Subject: Automatic free wheel hub for part-time 4x4 pickups

We sell spare parts for common four-wheel-drive pickups. Owners forget to turn manual hubs, or dislike getting out in the mud, so we want an automatic free wheel hub. It should lock when the axle starts to drive, forwards or in reverse, and come free when the driver selects two-wheel drive and rolls back up to 5 m. There is no vacuum or wiring at the wheel. We expect to sell 30,000 a year.

It bolts to a flat wheel hub face with six M10 threads, 15 mm deep, on a 90 mm circle, tightened to 50 Nm. The face has a 75 mm register, 4 mm deep, with an O-ring; behind it the bore is 72 mm. The axle has a 28-tooth spline, 30 mm over the tips, ending 32 mm outboard of the face. Its snap ring, 38 mm across, lies in the first 2 mm outboard. The fixed spindle ends 2.5 mm inboard of the face. It is 38.7 mm across, with four equally spaced keyways 31.5° wide and 34.7 mm over their floors. A shoulder 4 mm behind its end can take thrust. O-ring and snap ring stay on the vehicle; everything else comes in the box.

The wheel leaves room for 120 mm diameter and 70 mm outboard of the face. Mass with bolts: 1.8 kg at most.

It must carry 1,000 Nm either way and lock within half a turn of the axle. Drivers will engage it at rest or walking pace, then drive at up to 80 km/h on 0.7 m tyres. When free, it must run without rattling or catching, even with 5 Nm of axle drag.

Expect −30 to +80 °C, mud, road salt and wading above the axle. Buyers want a bright outside.

Our target is 40 euros ex works, bolts included.

---

## What the wheel asks for

I size the drive for 1,200 Nm, a fifth above the brief. At the 45 mm bolt radius that is 27 kN; at a 33 mm spline radius it is 36 kN. Nothing at the wheel supplies power, so the axle's first movement must do the shifting, with the fixed spindle as the only thing to push against.

On 0.7 m tyres, 80 km/h is 63 rad/s. Whatever rubs between axle and spindle while locked rubs at that speed.

## Choosing what locks, and what shifts it

| Choice | Option | Result at the brief's limits |
|---|---|---|
| Lock | Rollers wedged in the housing | 1,000 Nm at 35 mm radius is 28.6 kN. A 3.5° wedge turns it into 467 kN outwards, or 133 MPa on a 70 x 16 mm bore. Even a solid 120 mm aluminium ring sees about 270 MPa, above yield. It needs a steel race. |
| | **Sliding toothed ring** | No wedging force; the housing's splines see 84 MPa at 1,200 Nm |
| Shift | Friction-held ramps only | Three lobes, both directions: six ramps share 165 mm of track, so 6 mm of lift needs at least 12.3°. Climbing takes 0.83 Nm; the brake holds 0.80 Nm. |
| | Grooves keyed to the spindle only | Sure lift, but at 80 km/h the lobes drop into 15 grooves a turn, 150 times a second |
| | **Spindle grooves, then shallow brake ramps** | Sure lift for 5 mm, then 1 mm more to hold the lobes clear |
| Housing | Iron | About 0.23 litre of metal weighs 1.6 kg; the hub comes to about 2.7 kg |
| | **Aluminium** | About 0.6 kg; the hub comes to about 1.7 kg |

The housing is closed outboard. A cover would add a seal, screws and cost where the hub wades. Everything inside therefore goes in from the wheel side.

## Lifting the lobes, and keeping them up

The drive gear sits on the axle spline. Three keyways in its sleeve turn the moving cam. Its lobes climb 50° flanks in the fixed cam, which the spindle holds, and the cam moves outboard against the return spring.

At the rim the lobes pass onto 6° ramps on the inner brake. The spring now squeezes three greased faces of bronze on steel: 3 x 0.1 x 97 N x 27.5 mm = 0.80 Nm. Climbing takes 97 N x tan(6° + 5.7°) x 26.25 mm = 0.53 Nm, so the brake holds with 1.5 in hand. The lobes end 1 mm clear of the grooves. Wings on a release plate then drag the brake round.

Rolling back reverses this. The lobes run down the ramps into upright-sided slots 18 mm wide. Each slot spans more than one groove pitch, so a lobe can sink before it reaches the far ramp. The cam has 6° of play each way on its keys and can run down a flank without turning the axle.

## Getting teeth into mesh without forcing them

The cam pushes a sheet retainer, which pushes the clutch ring through the shift spring. If tooth meets tooth, the spring stores the stroke at 39 to 48 N until a gap arrives. Pointed ring teeth help. This force slides the ring against about 5 Nm, hence engagement at rest or walking pace.

The stroke is 6 mm: 1.3 mm of gap and 4.7 mm of overlap. Claws on the retainer pull the ring out again. At 5 Nm of drag the ring resists with 0.1 x 5,000 x (1/26 + 1/33) = 34 N; the return spring gives 76 to 97 N.

The return spring stands inside the shift spring. They overlap by 15 mm; end to end they would bring the hub to 78 mm, past the 70 mm limit.

## The 1,200 Nm path

- Axle spline, 20 mm engaged: 1,200,000 / (28 x 1 x 20 x 14.5) = 148 MPa.
- Gear sleeve, 40 mm over a 31 mm bore: 149 MPa in shear.
- Gear teeth, 35 of module 1.5: 1,306 N each if all share. Bending at the 2.6 mm root is 6 x 1,306 x 1.95 / (4.1 x 2.64²) = 535 MPa. This is the highest stress and calls for case-hardening steel.
- Housing splines: 1,200,000 / (15 x 2.1 x 13.8 x 33) = 84 MPa.
- Bolted face: 6 x 25 kN x 0.15 x 45 mm = 1,010 Nm by friction. Beyond that the bolt shanks take load.
- Bolt heads: straight on the aluminium they would press with 25 kN / 83 mm² = 300 MPa and some preload might be lost. With no friction to spare at the face, the bolts could then work loose. A hardened washer 20 mm across under each head gives 25 kN / 216 mm² = 116 MPa, below yield even if slippery threads add a third to the preload. The lobes are 112 mm across to seat it, and reach far enough outboard to leave 3.8 mm of metal between the seat and the broach's undercut.

## A bearing at the bottom of a blind housing

The gear's outboard end runs in a 6804 ball bearing through an end plug. The closed floor leaves no way to support the inner ring during pressing, and the press force would pass through the balls. The plug's stub is therefore 0.02 mm loose and slides in by hand. The inner ring stands still under its load when the hub is free, so only the outer ring needs a tight seat, plus a clip.

## Materials and processes at 30,000 a year

The 40 euro target favours pressed and sintered parts: the punches form the grooves, ramps and tooth points that would otherwise be milled.

| Piece | Material | Process and what it asks |
|---|---|---|
| Housing | Aluminium A356-T6, chrome | Gravity die cast, as the lobes are too thick for pressure casting; turned and broached. Draft, and an undercut for the broach |
| Drive gear | 16MnCr5 | Forged, turned, broached, hobbed, milled, case-hardened, ground. Through bore |
| Fixed cam, inner brake, moving cam, clutch ring | Sintered steel | Pressed, hardened; the fixed cam's ring groove turned, flats beside the moving cam's noses milled off. Few levels, upright walls |
| Seat ring, end plug | Sintered steel | Pressed; ring hardened, plug's fits ground |
| Retainer | Steel DC01, 1.5 mm | Progressive die; claws closed round the clutch ring |
| Release plate, washer | Steel C45, 1.5 mm | Blanked, hardened |
| Friction plates | Two phosphor bronze, 1 mm; one spring steel, 0.6 mm | Blanked, brushed |
| Two springs | Spring steel, 2.8 mm wire | Coiled |

Bought: the bearing with C3 clearance, five snap rings, and six M10 x 65 socket screws with hardened washers. With 51 mm of lobe and 2 mm of washer under the head, 12 mm enters the wheel hub.

## Building it from the wheel side

1. Press in the bearing and fit its clip. Press the plug into the gear.
2. Slide the greased stub into the bearing; add return spring and seat ring.
3. Close the retainer's claws round clutch ring and shift spring. Slide this group into the splines and fit the retaining ring.
4. Add moving cam, snap ring, release plate and second snap ring.
5. Stack the greased plates between inner brake and fixed cam, fit the brake ring and lay this pack on the lobes.
6. For packing, slip a hardened washer onto each bolt and drop the bolts in reversed, with the axle washer alongside.

On the vehicle the brake pack goes on the spindle first, then axle washer and snap ring, then the housing, with a hardened washer under each bolt head.

## Against the brief

The changes asked for below, to the return spring, bearing seat, bolted face and screw finish, are not yet in the model that follows; they hold up the release.

| Target | Verdict |
|---|---|
| Interfaces | Met by nominal size: holes on 90 mm, 12 mm of bolt in 15 mm of thread, 31° tabs in 31.5° keyways. I still need your spline's form and the spindle's tolerances. The spigot is finished to 75 mm f7, 0.03 to 0.06 mm under its register's nominal size, so that it slides in |
| 120 mm diameter, 70 mm outboard | Met: 112 and 63 mm |
| 1.8 kg | Met: about 1.7 kg; the stronger return spring adds about 0.02 kg |
| 1,000 Nm both ways | To be tested. The face carries 1,010 Nm by friction, with no margin, and less in the cold, as aluminium shrinks more than the bolts. A friction shim for the face, and the gear teeth's fatigue, must be worked out first |
| Lock within half a turn, at rest or walking pace | To be tested; I estimate a little over 90° at worst |
| Free within 5 m of rolling back | To be tested |
| No rattling or catching when free, at 5 Nm drag | **Missed after some stops.** The gap is 1.0 to 1.3 mm with the lobes home, but they can stay part-way up a flank after a fast reverse, and tips can touch. The return spring must be able to turn the axle back down the flank, which takes at least 5,000 x (1 / (31.25 x tan(50° − 5.7°)) + 0.1 / 19) = 190 N with the lobes home, not 76 N. This needs thicker wire, which presses with about 240 N when locked and raises the brake's heat from 50 to about 125 W, so both must be worked out and tested |
| 80 km/h locked | To be tested: the brake makes 0.8 Nm x 63 rad/s = 50 W; the stronger return spring makes that 2 Nm and about 125 W |
| −30 to +80 °C | Not shown. Hot: the bearing seat grips to about 95 °C at middle tolerances, but only to about 40 °C at the loosest, and the locked brake adds its own heat; above that the clip keeps the bearing in, but its outer ring may turn. Cold: the shrinking seat may use up the bearing's play. A tighter seat and a bearing clearance to suit must be worked out together, then tested |
| Wading, salt, bright finish | **Finish missed at the screws:** they and their washers are blackened, neither bright nor salt-proof, and need a bright plating such as zinc-nickel. The rest is to be tested. The only joint is the face with your O-ring |
| 40 euros | Not costed; prices for all pieces and assembly must be added up before release. Sintering, the closed housing and bought snap rings serve it |

Weak spots still open:

- The brake slips whenever the hub is locked. Its plates must stay greased: dry, the hub may relock while rolling back. Below a friction coefficient of about 0.07 its margin over the ramps falls under 1.2. A grease that lasts at the stronger spring's heat has to be found.
- The housing's strength depends on the T6 treatment, so the casting order calls for it, with a hardness test on every treated batch.
- The gear may be soft in its ground plug seat; hardness there and on the teeth needs checking on the first article.
- A brake lug may land flat on a release plate wing at fitting. The hub then stands proud until the axle is turned. The fitting instructions must say to do so before any bolt is tightened.

design.py (build123d, millimetres) builds the pieces and their assembly, and ends with product, the parts list, where each made piece names the folder of its shop programs. Its other words: bodies: what moves as one, the first standing still; joins: how the copies of a body hold; joints: a tree, each at 0 in the pose drawn; after: joints that move first; lifts_off: kept on by its weight, or free to be pulled out; flexible: thin and springy; stops: copies that meet at the end of a range; followers: pushed along until they touch; springs: their two ends; order: each copy with the way it comes from, and how far; show: about six seconds of the product at work; set: formed after fitting; beside: lies by the product; hosted: borne by the machine named in part_of; part_of: the larger machine; yearly: how many are made in a year; spec: the ratings, loads, sizes and flows of such a product; turn: leaves its place by turning.

FILE: design.py
"""Automatic free wheel hub, standing on its outboard end, in the free position."""
from math import acos, cos, degrees, pi, radians, sin, tan

from build123d import *


# Housing: the spigot and six holes on a 90 circle mate with the wheel hub, whose O-ring seals round the spigot
FACE_Z, LOBE_D, LOBE_H, LOBE_DRAFT, LOBE_EDGE, RIM_CHAMFER = 63, 112, 52, 1, 1, 0.4
BOLTS, BOLT_CIRCLE = 6, 90
BOLT_HOLE, SPOT_D, SPOT_H, SINK_D = 10.5, 21, 1, 11.2  # for M10: close clearance, spot face for the washer, countersink
SCALLOP_R, SCALLOP_W, SCALLOP_FLANK, SCALLOP_FILLET, SCALLOP_DRAFT = 41.4, 15, 41, 15, 3.5
SPIGOT_D, SPIGOT_H, SPIGOT_CHAMFER, BORE_D = 74.95, 2.5, 0.7, 71  # f7 in the wheel hub's 75 register
CAP_ROOT_D, CAP_END_D, CAP_EDGE, HEAD_ROOM_D, FLOOR_T, FLOOR_FILLET = 80, 78, 1.5, 21.5, 4, 2  # closed end
GUIDE_D, GUIDE_TOP, WELL_D, CORE_DRAFT = 70, 55, 60, 2  # turned bore, and the cast well under it
GROOVES, GROOVE_W, GROOVE_D, RIB_D = 18, 6, 69.5, 64  # broached splines with parallel flanks
SPLINE_TOP, SPLINE_LEAD, SPLINE_END, RUN_OUT = 37, 2, 20.5, 3  # the broach runs out in an undercut
BOSS_D, BOSS_TOP, BOSS_DRAFT, BEARING_Z, BEARING_RELIEF_D = 40, 14, 5, 4.5, 27
SEAT_GRIP = 0.024  # P7 bearing seat, which in aluminium stays tight to 95 C

# Bought parts
BOLT_D, BOLT_L, HEAD_D, HEAD_H, SOCKET_AF, SOCKET_H = 10, 65, 16, 10, 8, 5.5  # ISO 4762 M10x65
BOLT_WASHER_D, BOLT_WASHER_BORE, BOLT_WASHER_T = 20, 10.5, 2  # ISO 7089 M10, which spreads the head's load on the aluminium
KNURLS, KNURL_H, KNURL_DEPTH, HEAD_CHAMFER = 60, 7, 0.2, 0.4
BEARING_BORE, BEARING_D, BEARING_W, BEARING_SPLIT_D = 20, 32, 7, 24  # 6804
LOCK_GROOVE_D, LOCK_B, LOCK_T = 32.8, 1.5, 1.2  # snap ring for a 32 bore, over the bearing
CLIP_GROOVE_D, CLIP_B, CLIP_T = 38.5, 2.3, 1.5  # snap ring for a 40 shaft
RING_GROOVE_D, RING_B, RING_T = 71.5, 2.3, 1.5  # snap ring for the housing's 70 bore
BRAKE_GROOVE_D = 61.5  # snap ring of the same section for the fixed cam's bore
GROOVE_PLAY = 0.1

# Drive gear: the bore takes a 28-tooth axle spline, 30 over the tips.
# Washer and axle snap ring lie between the gear's end and the fixed cam's floor; the mouth only leads the axle in.
AXLE_TEETH, AXLE_ROOT_D, AXLE_TIP_D, AXLE_LAND = 28, 30.5, 28, 0.4
GEAR_TOP, SLEEVE_D, MOUTH_D, MOUTH_H, MOUTH_R, GEAR_CHAMFER = 59.5, 40, 33.4, 8.5, 0.8, 0.3
GEAR_Z, GEAR_MODULE, GEAR_TEETH, GEAR_W, ROOT_R = 15, 1.5, 35, 8, 0.5
KEYWAY_W, KEYWAY_R, KEYWAY_L, SLEEVE_PLAY, KEY_R = 8, 18, 18, 0.2, 0.3  # a keyway to each lobe, so cam and release plate can't be mistimed
PLUG_TOP, PLUG_HOLE = 30, 12
PLUG_D, PLUG_H, PLUG_SHANK_D, PLUG_GRIP, LEAD_IN = 31, 8, 23, 0.04, 0.4
STUB_PLAY = 0.02  # f6 in the 6804's inner ring, which stands still under its load: the greased stub slides in by hand

# Fixed cam: on the vehicle its four tabs key it to the spindle, which holds it still and takes its thrust
CUP_TOP, CUP_D, CUP_FLAT_D, CUP_ROUND, CUP_ROUND_H, CUP_FLOOR = 69.5, 68, 57.5, 12, 5, 4
OPENING_D, TABS, TAB_AT, TAB_D, TAB_ANGLE, NOTCH_APEX, NOTCH_ANGLE, NOTCH_R = 39, 4, 48, 35, 31, 23, 29, 1.3
CUP_BORE, KEYS, KEY_D, KEY_W, RELIEF_H = 60, 3, 62.6, 6, 1

# Cam track: the lobes rise out of the fixed cam's V-grooves, then up the inner brake's shallow ramps.
# Turned back, they drop into the brake's slots, push it along, and sink into the next V-grooves.
CAM_LOBES, VEES, STROKE, LIFT_OFF = 3, 15, 6, 1
VEE_ANGLE, VEE_R, VEE_EDGE, RAMP_ANGLE, RAMP_RISE, SLOT_W = 50, 2.3, 1, 6, 1.2, 18  # a slot spans more than one V, so the lobe sinks before it meets the far ramp
CAM_Z, CAM_D, CAM_T, CAM_LOBE_H, CAM_LOBE_BORE, CAM_NOSE = 49, 65, 3.5, 6.5, 50, 2.5
CAM_PLAY, PLATE_PLAY = 6, 0.3  # degrees each way on the keys: the cam runs down a whole V flank without turning the axle
BRAKE_D, BRAKE_BORE, BRAKE_FLANGE_T, LUG_BORE, LUG_ANGLE, LUG_H = 55, 50, 1.5, 46, 8, 2.4
BRONZE_T, STEEL_T, PLATE_R = 1, 0.6, 0.5  # three greased faces, bronze on steel, hold 1.5 times the ramps' drag
GREASE_SLOTS, GREASE_W, GREASE_L = 6, 2, 3
RELEASE_T, WING_ANGLE, RUN_PLAY = 1.5, 6, 0.3
POINT_ANGLE, POINT_H, POINT_LAND = 35, 0.6, 0.3  # pointed ends of the brake's lugs and the clutch ring's teeth

# Clutch
SEAT_COLLAR_D, SEAT_D, SEAT_T, FLANGE_PLAY = 43.6, 49, 2, 0.3
RETAINER_T, RETAINER_D, RETAINER_BORE, BEND_R, EAR_D, EAR_W = 1.5, 62, 44.8, 1, 69.6, 10  # the ears centre it clear of the collar
ARMS, ARM_R, ARM_W, CLAW_R = 3, 32.5, 5.2, 28.5
CLUTCH_D, CLUTCH_H, DOG_D, DOG_W, DOG_R, RECESS_D, RECESS_H = 63, 16, 69, 5.7, 0.5, 59, 10
TOOTH_GAP, GEAR_BACKLASH, RING_BACKLASH = 1.3, 0.3, 0.5
RETURN_D, RETURN_WIRE, RETURN_COILS, RETURN_FREE = 47.5, 2.8, 2, 44  # 76 N free, 97 N locked
SHIFT_D, SHIFT_WIRE, SHIFT_COILS, SHIFT_FREE = 57, 2.8, 2, 37  # 39 N, and 48 N when tooth meets tooth

WASHER_D, WASHER_BORE, WASHER_T, WASHER_AT = 38, 30.4, 1.5, (84, -26)

# Heights that follow from the stack
LOBE_Z, SPIGOT_TOP, LOCK_Z = FACE_Z - LOBE_H, FACE_Z + SPIGOT_H, BEARING_Z + BEARING_W
UNDERCUT_Z = SPLINE_END - RUN_OUT
WELL_TOP = UNDERCUT_Z - SPLINE_LEAD
BOLT_Z = SPIGOT_TOP + BOLT_WASHER_T  # packed reversed, the heads lie on their washers, and these on the spigot
GEAR_L, GEAR_D = GEAR_TOP - GEAR_Z, GEAR_MODULE * (GEAR_TEETH + 2)
RING_TIP_D, RING_ROOT_D = GEAR_D - 3.8 * GEAR_MODULE, GEAR_D + GEAR_MODULE / 2
RELEASE_Z = CAM_Z + CAM_T + CLIP_T
CLIP_Z = (CAM_Z + CAM_T, RELEASE_Z + RELEASE_T + RUN_PLAY)
PLUG_L = PLUG_TOP - BEARING_Z
NOSE_Z = CAM_Z + CAM_T + CAM_LOBE_H
VEE_Z = NOSE_Z + CAM_NOSE * (1 / cos(radians(VEE_ANGLE)) - 1)
CREST_Z = NOSE_Z - STROKE
CUP_Z = CREST_Z + LIFT_OFF
CUP_H = CUP_TOP - CUP_Z
BRAKE_TOP = CUP_TOP - CUP_FLOOR - 2 * BRONZE_T - STEEL_T
BRAKE_H, BRONZE_Z = BRAKE_TOP - CREST_Z, (BRAKE_TOP, BRAKE_TOP + BRONZE_T + STEEL_T)
CUP_VEE_W = 2 * (VEE_Z - CUP_Z) / tan(radians(VEE_ANGLE))
BRAKE_RING_Z = BRAKE_TOP - BRAKE_FLANGE_T - RUN_PLAY - RING_T
RETAINER_Z = CAM_Z - RETAINER_T
RING_Z = CAM_Z + 2 * RUN_PLAY
SEAT_H = SEAT_T + RETAINER_T + FLANGE_PLAY
SEAT_Z = CAM_Z - SEAT_H
CLUTCH_Z = GEAR_Z + GEAR_W + TOOTH_GAP
RETURN_Z, SHIFT_Z = GEAR_Z + GEAR_W, CLUTCH_Z + CLUTCH_H - RECESS_H
RETURN_L, SHIFT_L = SEAT_Z - RETURN_Z, RETAINER_Z - SHIFT_Z
ARM_ANGLES = [90 + 360 / ARMS * i for i in range(ARMS)]
KEYWAY_ANGLES = [90 + 360 / CAM_LOBES * i for i in range(CAM_LOBES)]
LUG_AT = 180 / CAM_LOBES
LOCK_ANGLE = LUG_AT - (LUG_ANGLE + WING_ANGLE) / 2
UP = (Align.CENTER, Align.CENTER, Align.MIN)


def polar(r, angle):
    return r * cos(radians(angle)), r * sin(radians(angle))


def slope(angle):
    return tan(radians(angle))


def sector(r, angle):
    with BuildSketch() as slice_:
        with BuildLine():
            Polyline(polar(r, -angle / 2), (0, 0), polar(r, angle / 2))
            ThreePointArc(polar(r, angle / 2), (r, 0), polar(r, -angle / 2))
        make_face()
    return slice_.sketch


def corners_of(sketch):
    """The vertices at which the outline being drawn turns sharply."""
    def sharp(vertex):
        ways = [e.tangent_at(vertex.center()) for e in sketch.edges() if vertex in e.vertices()]
        return abs(ways[0].dot(ways[-1])) < 0.9

    return sketch.vertices().filter_by(sharp)


def toothed(module, teeth, root_d, tip_d, extra=0):
    """A wheel of 20 degree involute teeth, each thicker by extra on the pitch circle."""
    pitch_r = module * teeth / 2
    base_r = pitch_r * cos(radians(20))

    def flank(r, side):
        roll = acos(min(base_r / r, 1))
        half = (pi * module / 2 + extra) / (2 * pitch_r) + slope(20) - radians(20) - tan(roll) + roll
        return polar(r, side * degrees(half))

    radii = root_d / 2, (root_d + tip_d) / 4, tip_d / 2
    with BuildSketch() as wheel:
        with BuildLine():
            pitch = 360 / teeth
            for i in range(teeth):
                rise, fall = ([Vector(flank(r, side)).rotate(Axis.Z, i * pitch) for r in radii] for side in (-1, 1))
                ThreePointArc(*rise)
                RadiusArc(rise[2], fall[2], -tip_d / 2)
                ThreePointArc(*fall)
                RadiusArc(fall[0], rise[0].rotate(Axis.Z, pitch), -root_d / 2)
        make_face()
    return wheel.sketch


def sleeve_hole(play):
    """The hole that slides on the gear's sleeve; its keys let it turn by play each way."""
    with BuildSketch() as section:
        Circle(SLEEVE_D / 2 + SLEEVE_PLAY)
        with PolarLocations(KEYWAY_R + SLEEVE_PLAY + KEYWAY_W / 2, CAM_LOBES, KEYWAY_ANGLES[0]):
            Rectangle(KEYWAY_W, KEYWAY_W, mode=Mode.SUBTRACT)
    with BuildSketch() as hole:
        for side in (-1, 1):
            add(section.sketch, rotation=side * play)
        fillet(corners_of(hole), KEY_R)
    return hole.sketch


def housing_spline():
    """Corners of the broached grooves; between them the outline lies inside the ribs' bore."""
    groove = [Vector(d / 2, side * GROOVE_W / 2) for d, side in ((WELL_D, -1), (GROOVE_D, -1), (GROOVE_D, 1), (WELL_D, 1))]
    return [tuple(corner.rotate(Axis.Z, (i + 0.5) * 360 / GROOVES))[:2] for i in range(GROOVES) for corner in groove]


def axle_spline():
    pitch = 360 / AXLE_TEETH
    tip, root = degrees(AXLE_LAND / AXLE_TIP_D), degrees(AXLE_LAND / AXLE_ROOT_D)
    tooth = (AXLE_TIP_D, -tip), (AXLE_TIP_D, tip), (AXLE_ROOT_D, pitch / 2 - root), (AXLE_ROOT_D, pitch / 2 + root)
    return [polar(d / 2, i * pitch + angle) for i in range(AXLE_TEETH) for d, angle in tooth]


def cam_track(profile, count):
    """Evenly spaced radial prisms of one profile, each begun just clear of its neighbours."""
    start = profile.bounding_box().max.X / slope(180 / count) + 1
    with BuildPart() as track:
        for i in range(count):
            with BuildSketch(Plane.YZ.rotated((0, 0, 360 / count * i)).offset(start)):
                add(profile)
            extrude(amount=CUP_D / 2)
    return track.part


def housing_outside(stock=0):
    """Lobed body and closed end, as the die forms them; stock stands on the mounting face."""
    top = FACE_Z + stock
    with BuildPart() as body:
        with BuildSketch(Plane.XZ) as section:
            Polygon((0, LOBE_Z), (LOBE_D / 2 - LOBE_H * slope(LOBE_DRAFT), LOBE_Z), (LOBE_D / 2 + stock * slope(LOBE_DRAFT), top), (0, top), align=None)
            if not stock:
                chamfer(section.vertices().sort_by(Axis.X)[-1], RIM_CHAMFER)
        revolve(axis=Axis.Z)
        with BuildSketch(Plane.XY.offset(LOBE_Z)) as scallop:
            r, reach = SCALLOP_R, 19
            flare = SCALLOP_W / 2 + reach / slope(SCALLOP_FLANK)
            Polygon((r, -SCALLOP_W / 2), (r + reach, -flare), (r + reach, flare), (r, SCALLOP_W / 2), align=None)
            fillet(scallop.vertices().group_by(Axis.X)[0], SCALLOP_FILLET)
        cutter = extrude(amount=LOBE_H + stock + 1, taper=SCALLOP_DRAFT, mode=Mode.PRIVATE)
        with PolarLocations(0, BOLTS, 180 / BOLTS):
            add(cutter, mode=Mode.SUBTRACT)
        fillet(body.edges().group_by(Axis.Z)[0], LOBE_EDGE)
        Cone(CAP_END_D / 2, CAP_ROOT_D / 2, LOBE_Z, align=UP)
        with PolarLocations(BOLT_CIRCLE / 2, BOLTS):
            Cone(HEAD_ROOM_D / 2 + LOBE_Z * slope(LOBE_DRAFT), HEAD_ROOM_D / 2, LOBE_Z, align=UP, mode=Mode.SUBTRACT)
        fillet(body.edges().group_by(Axis.Z)[0], CAP_EDGE)
    return body.part


def housing_well():
    """The room round the bearing boss, as the core forms it."""
    with BuildPart() as well:
        with BuildSketch(Plane.XZ) as section:
            Polygon((0, BOSS_TOP), (BOSS_D / 2, BOSS_TOP), (BOSS_D / 2 + (BOSS_TOP - FLOOR_T) * slope(BOSS_DRAFT), FLOOR_T),
                    (WELL_D / 2 - (WELL_TOP - FLOOR_T) * slope(CORE_DRAFT), FLOOR_T),
                    (WELL_D / 2 + (SPLINE_TOP - WELL_TOP) * slope(CORE_DRAFT), SPLINE_TOP), (0, SPLINE_TOP), align=None)
            fillet(section.vertices().group_by(Axis.Y)[0], FLOOR_FILLET)
        revolve(axis=Axis.Z)
    return well.part


def make_housing():
    with BuildPart() as housing:
        add(housing_outside())
        with Locations((0, 0, FACE_Z)):
            Cylinder(SPIGOT_D / 2, SPIGOT_H, align=UP)
        chamfer(housing.edges().sort_by(Axis.Z)[-1], SPIGOT_CHAMFER)
        add(housing_well(), mode=Mode.SUBTRACT)
        with BuildSketch(Plane.XZ):
            Polygon((0, WELL_TOP), (GUIDE_D / 2 - SPLINE_LEAD, WELL_TOP), (GUIDE_D / 2, UNDERCUT_Z), (GUIDE_D / 2, SPLINE_END), (RIB_D / 2, SPLINE_END),
                    (RIB_D / 2, SPLINE_TOP), (GUIDE_D / 2, SPLINE_TOP + SPLINE_LEAD),
                    (GUIDE_D / 2, GUIDE_TOP), (BORE_D / 2, SPIGOT_TOP), (0, SPIGOT_TOP), align=None)
        revolve(axis=Axis.Z, mode=Mode.SUBTRACT)
        with BuildSketch(Plane.XY.offset(SPLINE_END)):
            Polygon(*housing_spline(), align=None)
        extrude(amount=GUIDE_TOP - SPLINE_END, mode=Mode.SUBTRACT)
        with Locations((0, 0, BOSS_TOP)):
            CounterBoreHole(BEARING_RELIEF_D / 2, (BEARING_D - SEAT_GRIP) / 2, BOSS_TOP - BEARING_Z, BOSS_TOP - FLOOR_T)
        chamfer(housing.edges(Select.LAST).sort_by(Axis.Z)[-1], LEAD_IN)
        for z, d, thickness in (RING_Z, RING_GROOVE_D, RING_T), (LOCK_Z, LOCK_GROOVE_D, LOCK_T):
            with Locations((0, 0, z)):
                Cylinder(d / 2, thickness + GROOVE_PLAY, align=UP, mode=Mode.SUBTRACT)
        with Locations((0, 0, LOBE_Z)), PolarLocations(BOLT_CIRCLE / 2, BOLTS):
            Cylinder(BOLT_HOLE / 2, LOBE_H, align=UP, mode=Mode.SUBTRACT)
            Cylinder(SPOT_D / 2, SPOT_H, align=UP, mode=Mode.SUBTRACT)
            Cone(SINK_D / 2 + SPOT_H, SINK_D / 2 - SPOT_H, 2 * SPOT_H, align=UP, mode=Mode.SUBTRACT)
    return housing.part


def make_drive_gear():
    with BuildPart() as keyway:
        with BuildSketch(Plane.YZ.offset(KEYWAY_R)), Locations((0, GEAR_L)):
            SlotCenterToCenter(2 * KEYWAY_L, KEYWAY_W, rotation=90)
        extrude(amount=SLEEVE_D / 2)
        fillet(keyway.edges().group_by(Axis.X)[0], ROOT_R)
    with BuildPart() as gear:
        Cylinder(GEAR_D / 2, GEAR_W, align=UP)
        Cylinder(SLEEVE_D / 2, GEAR_L, align=UP)
        with Locations((0, 0, GEAR_L)):
            Hole(MOUTH_D / 2, MOUTH_H)
        _, shoulder, mouth, end = gear.edges().filter_by(GeomType.CIRCLE).group_by(Axis.Z)
        root, tips = shoulder.sort_by(SortBy.RADIUS)
        chamfer([tips, *end], GEAR_CHAMFER)
        fillet(root, ROOT_R)
        fillet(mouth, MOUTH_R)
        with BuildSketch():
            Circle(GEAR_D)
            add(toothed(GEAR_MODULE, GEAR_TEETH, GEAR_D - 4.5 * GEAR_MODULE, GEAR_D + 0.2 * GEAR_MODULE, -GEAR_BACKLASH), mode=Mode.SUBTRACT)
            Polygon(*axle_spline(), align=None)
        extrude(amount=GEAR_L, mode=Mode.SUBTRACT)
        for z in CLIP_Z:
            with BuildSketch(Plane.XY.offset(z - GEAR_Z)):
                Circle(SLEEVE_D)
                Circle(CLIP_GROOVE_D / 2, mode=Mode.SUBTRACT)
            extrude(amount=CLIP_T + GROOVE_PLAY, mode=Mode.SUBTRACT)
        with PolarLocations(0, CAM_LOBES, KEYWAY_ANGLES[0]):
            add(keyway.part, mode=Mode.SUBTRACT)
        Cylinder(PLUG_D / 2, PLUG_TOP - GEAR_Z, align=UP, mode=Mode.SUBTRACT)
    return gear.part


def make_end_plug():
    with BuildPart() as plug:
        Cylinder((BEARING_BORE - STUB_PLAY) / 2, BEARING_W, align=UP)
        with Locations((0, 0, BEARING_W)):
            Cylinder(PLUG_SHANK_D / 2, PLUG_L - BEARING_W, align=UP)
        with Locations((0, 0, PLUG_L - PLUG_H)):
            Cylinder((PLUG_D + PLUG_GRIP) / 2, PLUG_H, align=UP)
        ends = plug.edges().filter_by(GeomType.CIRCLE).sort_by(Axis.Z)
        chamfer([ends[0], ends[-1]], LEAD_IN)
        Hole(PLUG_HOLE / 2)
    return plug.part


def spindle_opening():
    with BuildSketch() as opening:
        Circle(OPENING_D / 2)
        with PolarLocations(0, TABS, TAB_AT):
            add(sector(OPENING_D, TAB_ANGLE), mode=Mode.SUBTRACT)
        Circle(TAB_D / 2)
        for side in (-1, 1):
            with BuildSketch(mode=Mode.PRIVATE) as notch:
                corners = polar(TAB_D / 2, side * TAB_ANGLE / 2), polar(NOTCH_APEX, side * TAB_ANGLE / 2), polar(OPENING_D / 2, side * NOTCH_ANGLE)
                Polygon(*corners[::side], align=None)
                fillet(notch.vertices().sort_by(Axis.X)[-1], NOTCH_R)
            with PolarLocations(0, TABS, TAB_AT):
                add(notch.sketch)
    return opening.sketch


def cup_pocket():
    with BuildSketch() as pocket:
        Circle(KEY_D / 2)
        with BuildSketch(mode=Mode.INTERSECT):
            Circle(CUP_BORE / 2)
            with PolarLocations(CUP_BORE / 2, KEYS):
                Rectangle(KEY_W, KEY_W)
    return pocket.sketch


def cup_grooves():
    with BuildSketch() as vee:
        Polygon((-CUP_VEE_W / 2, 0), (CUP_VEE_W / 2, 0), (0, VEE_Z - CUP_Z), align=None)
        Rectangle(CUP_VEE_W + VEE_EDGE, 1, align=(Align.CENTER, Align.MAX))
        fillet(vee.vertices().group_by(Axis.Y)[1].sort_by(Axis.X)[1:-1], VEE_EDGE)
        fillet(vee.vertices().sort_by(Axis.Y)[-1], VEE_R)
    return cam_track(vee.sketch, VEES)


def cup_relief():
    """The channel in the cup's floor in which the inner brake's lugs run."""
    with BuildPart() as relief:
        with BuildSketch(Plane.XZ), Locations(((LUG_BORE + BRAKE_BORE) / 4, CUP_H - CUP_FLOOR)):
            Trapezoid((BRAKE_BORE - LUG_BORE) / 2 + 2 * RELIEF_H, 2 * RELIEF_H, 80)
        revolve(axis=Axis.Z)
    return relief.part

def make_fixed_cam():
    with BuildPart() as cup:
        with BuildSketch(Plane.XZ):
            with BuildLine():
                side = Polyline((CUP_FLAT_D / 2, CUP_H), (0, CUP_H), (0, 0), (CUP_D / 2, 0), (CUP_D / 2, CUP_H - CUP_ROUND_H))
                RadiusArc(side @ 0, side @ 1, CUP_ROUND)
            make_face()
        revolve(axis=Axis.Z)
        extrude(cup_pocket(), amount=CUP_H - CUP_FLOOR, mode=Mode.SUBTRACT)
        extrude(spindle_opening(), amount=CUP_H, mode=Mode.SUBTRACT)
        add([cup_grooves(), cup_relief()], mode=Mode.SUBTRACT)
        with Locations((0, 0, BRAKE_RING_Z - CUP_Z)):
            Cylinder(BRAKE_GROOVE_D / 2, RING_T + GROOVE_PLAY, align=UP, mode=Mode.SUBTRACT)
    return cup.part


def brake_lugs():
    with BuildSketch() as lugs:
        with PolarLocations(0, CAM_LOBES, LUG_AT):
            add(sector(BRAKE_BORE / 2, LUG_ANGLE))
        Circle(LUG_BORE / 2, mode=Mode.SUBTRACT)
    return lugs.sketch

def make_inner_brake():
    with BuildSketch() as slot:
        Trapezoid(SLOT_W + 2 * RAMP_RISE / slope(RAMP_ANGLE), RAMP_RISE, RAMP_ANGLE, align=UP[1:])
        Rectangle(SLOT_W, STROKE, align=UP[1:])
        fillet(slot.vertices().group_by(Axis.Y)[-1], ROOT_R)
    with BuildSketch() as point:  # a lug that lands on a wing of the release plate slides off it
        Trapezoid(POINT_LAND + 2 * (BRAKE_H + LUG_H) / slope(POINT_ANGLE), BRAKE_H + LUG_H, POINT_ANGLE, rotation=180, align=(Align.CENTER, Align.MAX))
    with BuildPart() as brake:
        extrude(brake_lugs(), amount=BRAKE_H + LUG_H)
        add(cam_track(point.sketch, CAM_LOBES), rotation=(0, 0, LUG_AT), mode=Mode.INTERSECT)
        add(tube(BRAKE_D, BRAKE_BORE, BRAKE_H))
        with Locations((0, 0, BRAKE_H - BRAKE_FLANGE_T)):
            add(tube(CUP_BORE - 2 * RUN_PLAY, BRAKE_BORE, BRAKE_FLANGE_T))
        add(cam_track(slot.sketch, CAM_LOBES), mode=Mode.SUBTRACT)
    return brake.part


def make_bronze_plate():
    with BuildPart() as plate:
        with BuildSketch() as outline:
            Circle(CUP_BORE / 2 - 2 * RUN_PLAY)
            Circle(LUG_BORE / 2, mode=Mode.SUBTRACT)
            with PolarLocations(0, CAM_LOBES, LUG_AT):
                add(sector(BRAKE_BORE / 2 + RUN_PLAY, LUG_ANGLE + 2), mode=Mode.SUBTRACT)
            with PolarLocations(CUP_BORE / 2 - 2 * RUN_PLAY, GREASE_SLOTS, 180 / GREASE_SLOTS):
                SlotOverall(2 * GREASE_L, GREASE_W, mode=Mode.SUBTRACT)
            fillet(corners_of(outline), PLATE_R)
        extrude(amount=BRONZE_T)
    return plate.part


def make_steel_plate():
    with BuildPart() as plate:
        with BuildSketch() as outline:
            with PolarLocations(CUP_BORE / 2, KEYS):
                Rectangle(KEY_W, KEY_W - 2 * RUN_PLAY)
            Circle(KEY_D / 2 - RUN_PLAY, mode=Mode.INTERSECT)
            Circle(CUP_BORE / 2 - 2 * RUN_PLAY)
            Circle(BRAKE_BORE / 2 + 2 * RUN_PLAY, mode=Mode.SUBTRACT)
            fillet(corners_of(outline), PLATE_R)
        extrude(amount=STEEL_T)
    return plate.part


def make_release_plate():
    with BuildPart() as plate:
        with BuildSketch() as outline:
            Circle(LUG_BORE / 2 - RUN_PLAY)
            with PolarLocations(0, CAM_LOBES):
                add(sector(BRAKE_BORE / 2 - RUN_PLAY, WING_ANGLE))
            fillet(corners_of(outline), RELEASE_T / 2)
            add(sleeve_hole(PLATE_PLAY), mode=Mode.SUBTRACT)
        extrude(amount=RELEASE_T)
    return plate.part


def make_moving_cam(land=0):
    """The noses run into the flanks without a step. land: the flat that the punch leaves beside them, which is milled off."""
    top = CAM_T + CAM_LOBE_H
    with BuildSketch() as lobe:
        Rectangle(2 * (CAM_NOSE + land), top - CAM_NOSE, align=UP[1:])
        with Locations((0, top - CAM_NOSE)):
            Circle(CAM_NOSE)
        if land:
            fillet(lobe.vertices().sort_by_distance((0, top))[:2], land / 2)
    with BuildPart() as cam:
        add(cam_track(lobe.sketch, CAM_LOBES))
        Hole(CAM_LOBE_BORE / 2)
        Cylinder(CAM_D, CAM_T, align=UP)
        with BuildSketch():
            Circle(CAM_D / 2)
            add(sleeve_hole(CAM_PLAY), mode=Mode.SUBTRACT)
        extrude(amount=top + 1, mode=Mode.INTERSECT)
    return cam.part


def make_seat_ring():
    with BuildPart() as seat:
        Cylinder(SEAT_D / 2, SEAT_T, align=UP)
        Cylinder(SEAT_COLLAR_D / 2, SEAT_H, align=UP)
        Hole(SLEEVE_D / 2 + SLEEVE_PLAY)
    return seat.part


def retainer_flange():
    with BuildSketch() as flange:
        with PolarLocations(RETAINER_D / 2, ARMS, ARM_ANGLES[0] + 180 / ARMS):
            Rectangle(EAR_W, EAR_W)
        Circle(EAR_D / 2, mode=Mode.INTERSECT)
        Circle(RETAINER_D / 2)
        fillet(corners_of(flange), RETAINER_T / 2)
        Circle(RETAINER_BORE / 2, mode=Mode.SUBTRACT)
    return flange.sketch


def make_retainer(closed=True):
    """closed: with its claws bent under the clutch ring."""
    t, drop = RETAINER_T, RETAINER_Z - CLUTCH_Z
    claw = ARM_R - BEND_R - CLAW_R + pi / 2 * (BEND_R + t / 2)
    with BuildPart() as retainer:
        extrude(retainer_flange(), amount=t)
        for angle in ARM_ANGLES:
            with BuildSketch(Plane.XZ.rotated((0, 0, angle))):
                with BuildLine():
                    x = ARM_R + t / 2
                    end = [(x, -drop - t / 2), (CLAW_R, -drop - t / 2)] if closed else [(x, BEND_R - drop - claw)]
                    FilletPolyline((CLAW_R, t / 2), (x, t / 2), *end, radius=BEND_R + t / 2)
                trace(line_width=t)
            extrude(amount=ARM_W / 2, both=True)
    return retainer.part


def clutch_teeth():
    """The hole that slides over the gear's teeth, with room at tips, roots and flanks."""
    return toothed(GEAR_MODULE, GEAR_TEETH, RING_TIP_D, RING_ROOT_D, RING_BACKLASH)


def clutch_outline():
    dogs = [a for a in range(180 // GROOVES, 360, 360 // GROOVES) if a not in ARM_ANGLES]
    with BuildSketch() as outline:
        with Locations([Rot(0, 0, a) * Pos(DOG_D / 2 - DOG_W / 2, 0) for a in dogs]):
            Rectangle(DOG_W, DOG_W)
        Circle(CLUTCH_D / 2)
        fillet(corners_of(outline), DOG_R)
    return outline.sketch


def make_clutch_ring():
    with BuildSketch() as mouth:  # a funnel into each tooth space points the teeth, and leaves a land along their flanks for the punch
        half = (pi * GEAR_MODULE / 2 + RING_BACKLASH + POINT_LAND) / 2
        flank = [(r, half + (GEAR_MODULE * GEAR_TEETH / 2 - r) * slope(20)) for r in (RING_TIP_D / 2 - POINT_LAND, RING_ROOT_D / 2 + POINT_LAND)]
        Polygon(*[(x, -y) for x, y in flank], *flank[::-1], align=None)
        offset(amount=POINT_H / slope(POINT_ANGLE), kind=Kind.INTERSECTION)
    with BuildPart() as ring:
        extrude(clutch_outline(), amount=CLUTCH_H)
        extrude(clutch_teeth(), amount=CLUTCH_H, mode=Mode.SUBTRACT)
        with Locations((0, 0, CLUTCH_H)):
            Hole(RECESS_D / 2, RECESS_H)
        chamfer(ring.edges().filter_by(GeomType.CIRCLE).filter_by(lambda e: e.is_closed).sort_by(Axis.Z)[0], ROOT_R)
        funnel = extrude(mouth.sketch, amount=POINT_H, taper=90 - POINT_ANGLE, mode=Mode.PRIVATE)
        with PolarLocations(0, GEAR_TEETH):
            add(funnel, mode=Mode.SUBTRACT)
    return ring.part


def tube(outer, bore, height):
    with BuildPart() as ring:
        Cylinder(outer / 2, height, align=UP)
        Hole(bore / 2)
    return ring.part


def snap_ring(outer, bore, thickness, gap):
    with BuildPart() as ring:
        add(tube(outer, bore, thickness))
        extrude(sector(outer, gap), amount=thickness, mode=Mode.SUBTRACT)
    return ring.part


def make_return_spring():
    return tube(RETURN_D, RETURN_D - 2 * RETURN_WIRE, RETURN_L)


def make_shift_spring():
    return tube(SHIFT_D, SHIFT_D - 2 * SHIFT_WIRE, SHIFT_L)


def make_washer():
    return tube(WASHER_D, WASHER_BORE, WASHER_T)


def make_bolt_washer():
    return tube(BOLT_WASHER_D, BOLT_WASHER_BORE, BOLT_WASHER_T)


def make_circlip():
    return snap_ring(CLIP_GROOVE_D + 2 * CLIP_B, CLIP_GROOVE_D, CLIP_T, 8)


def make_retaining_ring():
    return snap_ring(RING_GROOVE_D, RING_GROOVE_D - 2 * RING_B, RING_T, 18)


def make_brake_ring():
    return snap_ring(BRAKE_GROOVE_D, BRAKE_GROOVE_D - 2 * RING_B, RING_T, 18)


def make_bearing_clip():
    return snap_ring(LOCK_GROOVE_D, LOCK_GROOVE_D - 2 * LOCK_B, LOCK_T, 18)


def make_bearing_inner_ring():
    return tube(BEARING_SPLIT_D - 0.2, BEARING_BORE, BEARING_W)


def make_bearing_outer_ring():
    return tube(BEARING_D, BEARING_SPLIT_D + 0.2, BEARING_W)


def make_bolt():
    with BuildPart() as bolt:
        Cylinder(HEAD_D / 2, HEAD_H, align=UP)
        fillet(bolt.edges().sort_by(Axis.Z)[-1], 1)
        chamfer(bolt.edges().sort_by(Axis.Z)[0], HEAD_CHAMFER)
        with BuildSketch():
            with PolarLocations(HEAD_D / 2, KNURLS):
                RegularPolygon(KNURL_DEPTH, 4)
        extrude(amount=KNURL_H, mode=Mode.SUBTRACT)
        with BuildSketch(Plane.XY.offset(HEAD_H)):
            RegularPolygon(SOCKET_AF / 2, 6, major_radius=False)
        extrude(amount=-SOCKET_H, mode=Mode.SUBTRACT)
        with Locations((0, 0, HEAD_H - 1)):
            Cone(SOCKET_AF / 2 - 0.1, SOCKET_AF / 2 + 0.9, 1, align=UP, mode=Mode.SUBTRACT)
        with Locations((0, 0, HEAD_H - SOCKET_H - 1.5)):
            Cone(0.2, SOCKET_AF / 2 - 0.1, 1.5, align=UP, mode=Mode.SUBTRACT)
        with Locations((0, 0, -BOLT_L)):
            Cylinder(BOLT_D / 2, BOLT_L, align=UP)
        chamfer(bolt.edges().sort_by(Axis.Z)[0], 0.6)
    return bolt.part


if __name__ == "__main__":
    bolt, bolt_washer, circlip, bronze_plate = make_bolt(), make_bolt_washer(), make_circlip(), make_bronze_plate()
    assembly = Compound(children=[
        Location() * make_housing(),  # Housing-1
        Pos(0, 0, BEARING_Z) * make_bearing_outer_ring(),  # Bearing outer ring-1
        Pos(0, 0, BEARING_Z) * make_bearing_inner_ring(),  # Bearing inner ring-1
        Pos(0, 0, LOCK_Z) * make_bearing_clip(),  # Bearing clip-1
        Pos(0, 0, BEARING_Z) * make_end_plug(),  # End plug-1
        Pos(0, 0, GEAR_Z) * make_drive_gear(),  # Drive gear-1
        Pos(0, 0, RETURN_Z) * make_return_spring(),  # Return spring-1
        Pos(0, 0, SEAT_Z) * make_seat_ring(),  # Seat ring-1
        Pos(0, 0, CLUTCH_Z) * make_clutch_ring(),  # Clutch ring-1
        Pos(0, 0, SHIFT_Z) * make_shift_spring(),  # Shift spring-1
        Pos(0, 0, RETAINER_Z) * make_retainer(),  # Retainer-1
        Location((0, 0, RING_Z), ARM_ANGLES[0]) * make_retaining_ring(),  # Retaining ring-1
        Pos(0, 0, CAM_Z) * make_moving_cam(),  # Moving cam-1
        *[Location((0, 0, z), -90) * circlip for z in CLIP_Z],  # Circlip
        Pos(0, 0, RELEASE_Z) * make_release_plate(),  # Release plate-1
        Pos(0, 0, CREST_Z) * make_inner_brake(),  # Inner brake-1
        Pos(0, 0, BRAKE_RING_Z) * make_brake_ring(),  # Brake ring-1
        Pos(0, 0, BRAKE_TOP + BRONZE_T) * make_steel_plate(),  # Steel friction plate-1
        *[Pos(0, 0, z) * bronze_plate for z in BRONZE_Z],  # Bronze friction plate
        Pos(0, 0, CUP_Z) * make_fixed_cam(),  # Fixed cam-1
        *[Pos(*polar(BOLT_CIRCLE / 2, 360 / BOLTS * i), BOLT_Z) * bolt for i in range(BOLTS)],  # Bolt
        *[Pos(*polar(BOLT_CIRCLE / 2, 360 / BOLTS * i), SPIGOT_TOP) * bolt_washer for i in range(BOLTS)],  # Bolt washer
        Pos(*WASHER_AT) * make_washer(),  # Washer-1
    ])

Z, DOWN = [0, 0, 1], [0, 0, -1]
SINTERED = {"material": "sintered steel", "finish": "blackened steel"}  # a quenching grade, FL-4405
product = {
    "name": "Automatic free wheel hub",
    "yearly": 30000,
    "part_of": "front wheel hub of a four-wheel-drive pickup",
    "pieces": {
        "Housing": {"folder": "housing", "material": "aluminium A356", "finish": "chrome"},
        "Drive gear": {"folder": "drive_gear", "material": "case-hardening steel 16MnCr5", "finish": "blackened steel"},
        "End plug": {"folder": "end_plug", **SINTERED},
        "Fixed cam": {"folder": "fixed_cam", **SINTERED},
        "Inner brake": {"folder": "inner_brake", **SINTERED},
        "Moving cam": {"folder": "moving_cam", **SINTERED},
        "Seat ring": {"folder": "seat_ring", **SINTERED},
        "Clutch ring": {"folder": "clutch_ring", **SINTERED},
        "Retainer": {"folder": "retainer", "material": "steel DC01", "finish": "blackened steel", "set": True},
        "Release plate": {"folder": "release_plate", "material": "steel C45", "finish": "blackened steel"},
        "Steel friction plate": {"folder": "steel_plate", "material": "spring steel", "finish": "steel"},
        "Bronze friction plate": {"folder": "bronze_plate", "material": "phosphor bronze", "finish": "bronze"},
        "Washer": {"folder": "washer", "material": "steel C45", "finish": "blackened steel"},
        "Return spring": {"folder": "return_spring", "material": "spring steel", "finish": "steel"},
        "Shift spring": {"folder": "shift_spring", "material": "spring steel", "finish": "steel"},
        "Bearing outer ring": {"bought": "BEARING 6804"},  # with C3 clearance for its tight seat
        "Bearing inner ring": {"bought": "BEARING 6804"},
        "Bearing clip": {"bought": "snap ring for bores 32 x 1.2", "material": "spring steel", "finish": "blackened steel", "flexible": True},
        "Circlip": {"bought": "snap ring for shafts 40 x 1.5", "material": "spring steel", "finish": "blackened steel", "flexible": True},
        "Retaining ring": {"bought": "snap ring for bores 70 x 1.5", "material": "spring steel", "finish": "blackened steel", "flexible": True},
        "Brake ring": {"bought": "snap ring for bores 60 x 1.5", "material": "spring steel", "finish": "blackened steel", "flexible": True},
        "Bolt": {"bought": "ISO4762 M10x65", "finish": "blackened steel", "hosted": True},
        "Bolt washer": {"bought": "ISO7089 M10", "finish": "blackened steel", "hosted": True},  # hardened, 300 HV
    },
    "bodies": {
        "housing": ["Housing-1"],
        "gear": ["Drive gear-1", "End plug-1", "Bearing inner ring-1", "Circlip-1", "Circlip-2", "Release plate-1"],
        "cam": ["Moving cam-1", "Seat ring-1", "Return spring-1"],
        "retainer": ["Retainer-1", "Shift spring-1"],
        "clutch": ["Clutch ring-1"],
        "inner brake": ["Inner brake-1", "Bronze friction plate-1", "Bronze friction plate-2"],
        "fixed cam": ["Fixed cam-1", "Steel friction plate-1", "Brake ring-1"],
    },
    "joins": [
        ["Bearing outer ring-1", "Housing-1", "press"],
        ["End plug-1", "Drive gear-1", "press"],
        ["Bearing clip-1", "Housing-1", "snap"],
        ["Circlip-1", "Drive gear-1", "snap"],
        ["Circlip-2", "Drive gear-1", "snap"],
        ["Retaining ring-1", "Housing-1", "snap"],
        ["Brake ring-1", "Fixed cam-1", "snap"],
    ],
    # Seen from the housing; on the vehicle the spindle holds the fixed cam, and gear and housing turn
    "joints": [
        {"name": "free wheel", "type": "hinge", "on": "housing", "moves": "gear", "at": [0, 0, BEARING_Z + BEARING_W / 2], "axis": Z},
        {"name": "lock", "type": "hinge", "on": "gear", "moves": "inner brake", "at": [0, 0, CLIP_Z[1]], "axis": Z,
         "range": [-LOCK_ANGLE, LOCK_ANGLE], "lifts_off": True},
        # The brake slips at either end of "lock", and a little whenever the lobes push its slots' walls
        {"name": "slip", "type": "hinge", "on": "inner brake", "moves": "fixed cam", "at": [0, 0, BRAKE_TOP], "axis": Z, "after": {"lock": LOCK_ANGLE}},
        {"name": "cam lift", "type": "turn-slide", "on": "gear", "moves": "cam", "at": [0, 0, CAM_Z], "axis": DOWN,
         "range": {"slide": [0, STROKE], "turn": [-CAM_PLAY, CAM_PLAY]}},
        {"name": "shift", "type": "slide", "on": "housing", "moves": "retainer", "at": [0, 0, RETAINER_Z], "axis": DOWN, "range": [0, STROKE]},
        {"name": "mesh", "type": "slide", "on": "housing", "moves": "clutch", "at": [0, 0, CLUTCH_Z], "axis": DOWN, "range": [0, STROKE]},
    ],
    "stops": [
        *[{"joint": "lock", "at": angle, "between": ["Inner brake-1", "Release plate-1"]} for angle in (-LOCK_ANGLE, LOCK_ANGLE)],
        *[{"joint": "cam lift.turn", "at": angle, "between": ["Moving cam-1", "Drive gear-1"]} for angle in (-CAM_PLAY, CAM_PLAY)],
        {"joint": "cam lift.slide", "at": 0, "between": ["Moving cam-1", "Circlip-1"]},
    ],
    "followers": [
        {"joint": "cam lift.slide", "between": ["Moving cam-1", "Inner brake-1", "Fixed cam-1"], "toward": -1},
        {"joint": "shift", "between": ["Retainer-1", "Moving cam-1"], "toward": -1},  # the seat ring's flange brings it back
        {"joint": "mesh", "between": ["Clutch ring-1", "Retainer-1"], "toward": 1},
    ],
    "springs": [
        {"copy": "Return spring-1", "from": ["gear", [0, 0, RETURN_Z]], "to": ["cam", [0, 0, SEAT_Z]]},
        {"copy": "Shift spring-1", "from": ["clutch", [0, 0, SHIFT_Z]], "to": ["retainer", [0, 0, RETAINER_Z]]},
    ],
    "order": [
        {"put": ["Housing-1"]},
        {"put": ["Bearing outer ring-1", "Bearing inner ring-1"], "from": Z, "travel": 70},
        {"put": ["Bearing clip-1"], "from": Z, "travel": 70},
        {"group": "gear", "steps": [{"put": ["Drive gear-1"]}, {"put": ["End plug-1"], "from": DOWN, "travel": 20}]},
        {"put": ["@gear"], "from": Z, "travel": 70},  # the retaining ring keeps it in, through retainer, seat ring and return spring
        {"put": ["Return spring-1"], "from": Z, "travel": 50},
        {"put": ["Seat ring-1"], "from": Z, "travel": 30},
        {"group": "clutch", "steps": [
            {"put": ["Clutch ring-1"]},
            {"put": ["Shift spring-1"], "from": Z, "travel": 10},
            {"put": ["Retainer-1"], "from": Z, "travel": 35}]},
        {"put": ["@clutch"], "from": Z, "travel": 50},
        {"put": ["Retaining ring-1"], "from": Z, "travel": 25},
        {"put": ["Moving cam-1"], "from": Z, "travel": 25},
        {"put": ["Circlip-1"], "from": Z, "travel": 20},
        {"put": ["Release plate-1"], "from": Z, "travel": 20},
        {"put": ["Circlip-2"], "from": Z, "travel": 20},
        {"group": "brake", "steps": [
            {"put": ["Inner brake-1"]},
            *[{"put": [copy], "from": Z, "travel": 20}  # each greased
              for copy in ("Bronze friction plate-1", "Steel friction plate-1", "Bronze friction plate-2", "Fixed cam-1")],
            {"put": ["Brake ring-1"], "from": DOWN, "travel": 20}]},
        {"put": ["@brake"], "from": Z, "travel": 20},
        *[step for i in range(1, BOLTS + 1) for step in (  # each bolt with its washer on
            {"group": f"bolt{i}", "steps": [{"put": [f"Bolt-{i}"]}, {"put": [f"Bolt washer-{i}"], "from": DOWN, "travel": 70}]},
            {"put": [f"@bolt{i}"], "from": Z, "travel": 70})],
        {"put": ["Washer-1"], "from": Z, "travel": 10},
    ],
    "beside": ["Washer-1"],
    "spec": {
        "mates": [["Housing-1", f"PCD {BOLT_CIRCLE}"]],
        "loads": [{"joint": "free wheel", "newton_metres": 1200}],  # carried only when locked, by the clutch ring
        "work": [{"drive": "lock", "by": "motor", "out": "mesh", "travel": STROKE}],
    },
    "show": [
        {"move": {"free wheel": 360}, "seconds": 2, "steady": True},
        {"move": {"lock": LOCK_ANGLE}, "seconds": 1},
        {"move": {"slip": 360}, "seconds": 2, "steady": True},
        {"move": {"lock": 0}, "seconds": 1},
    ],
}
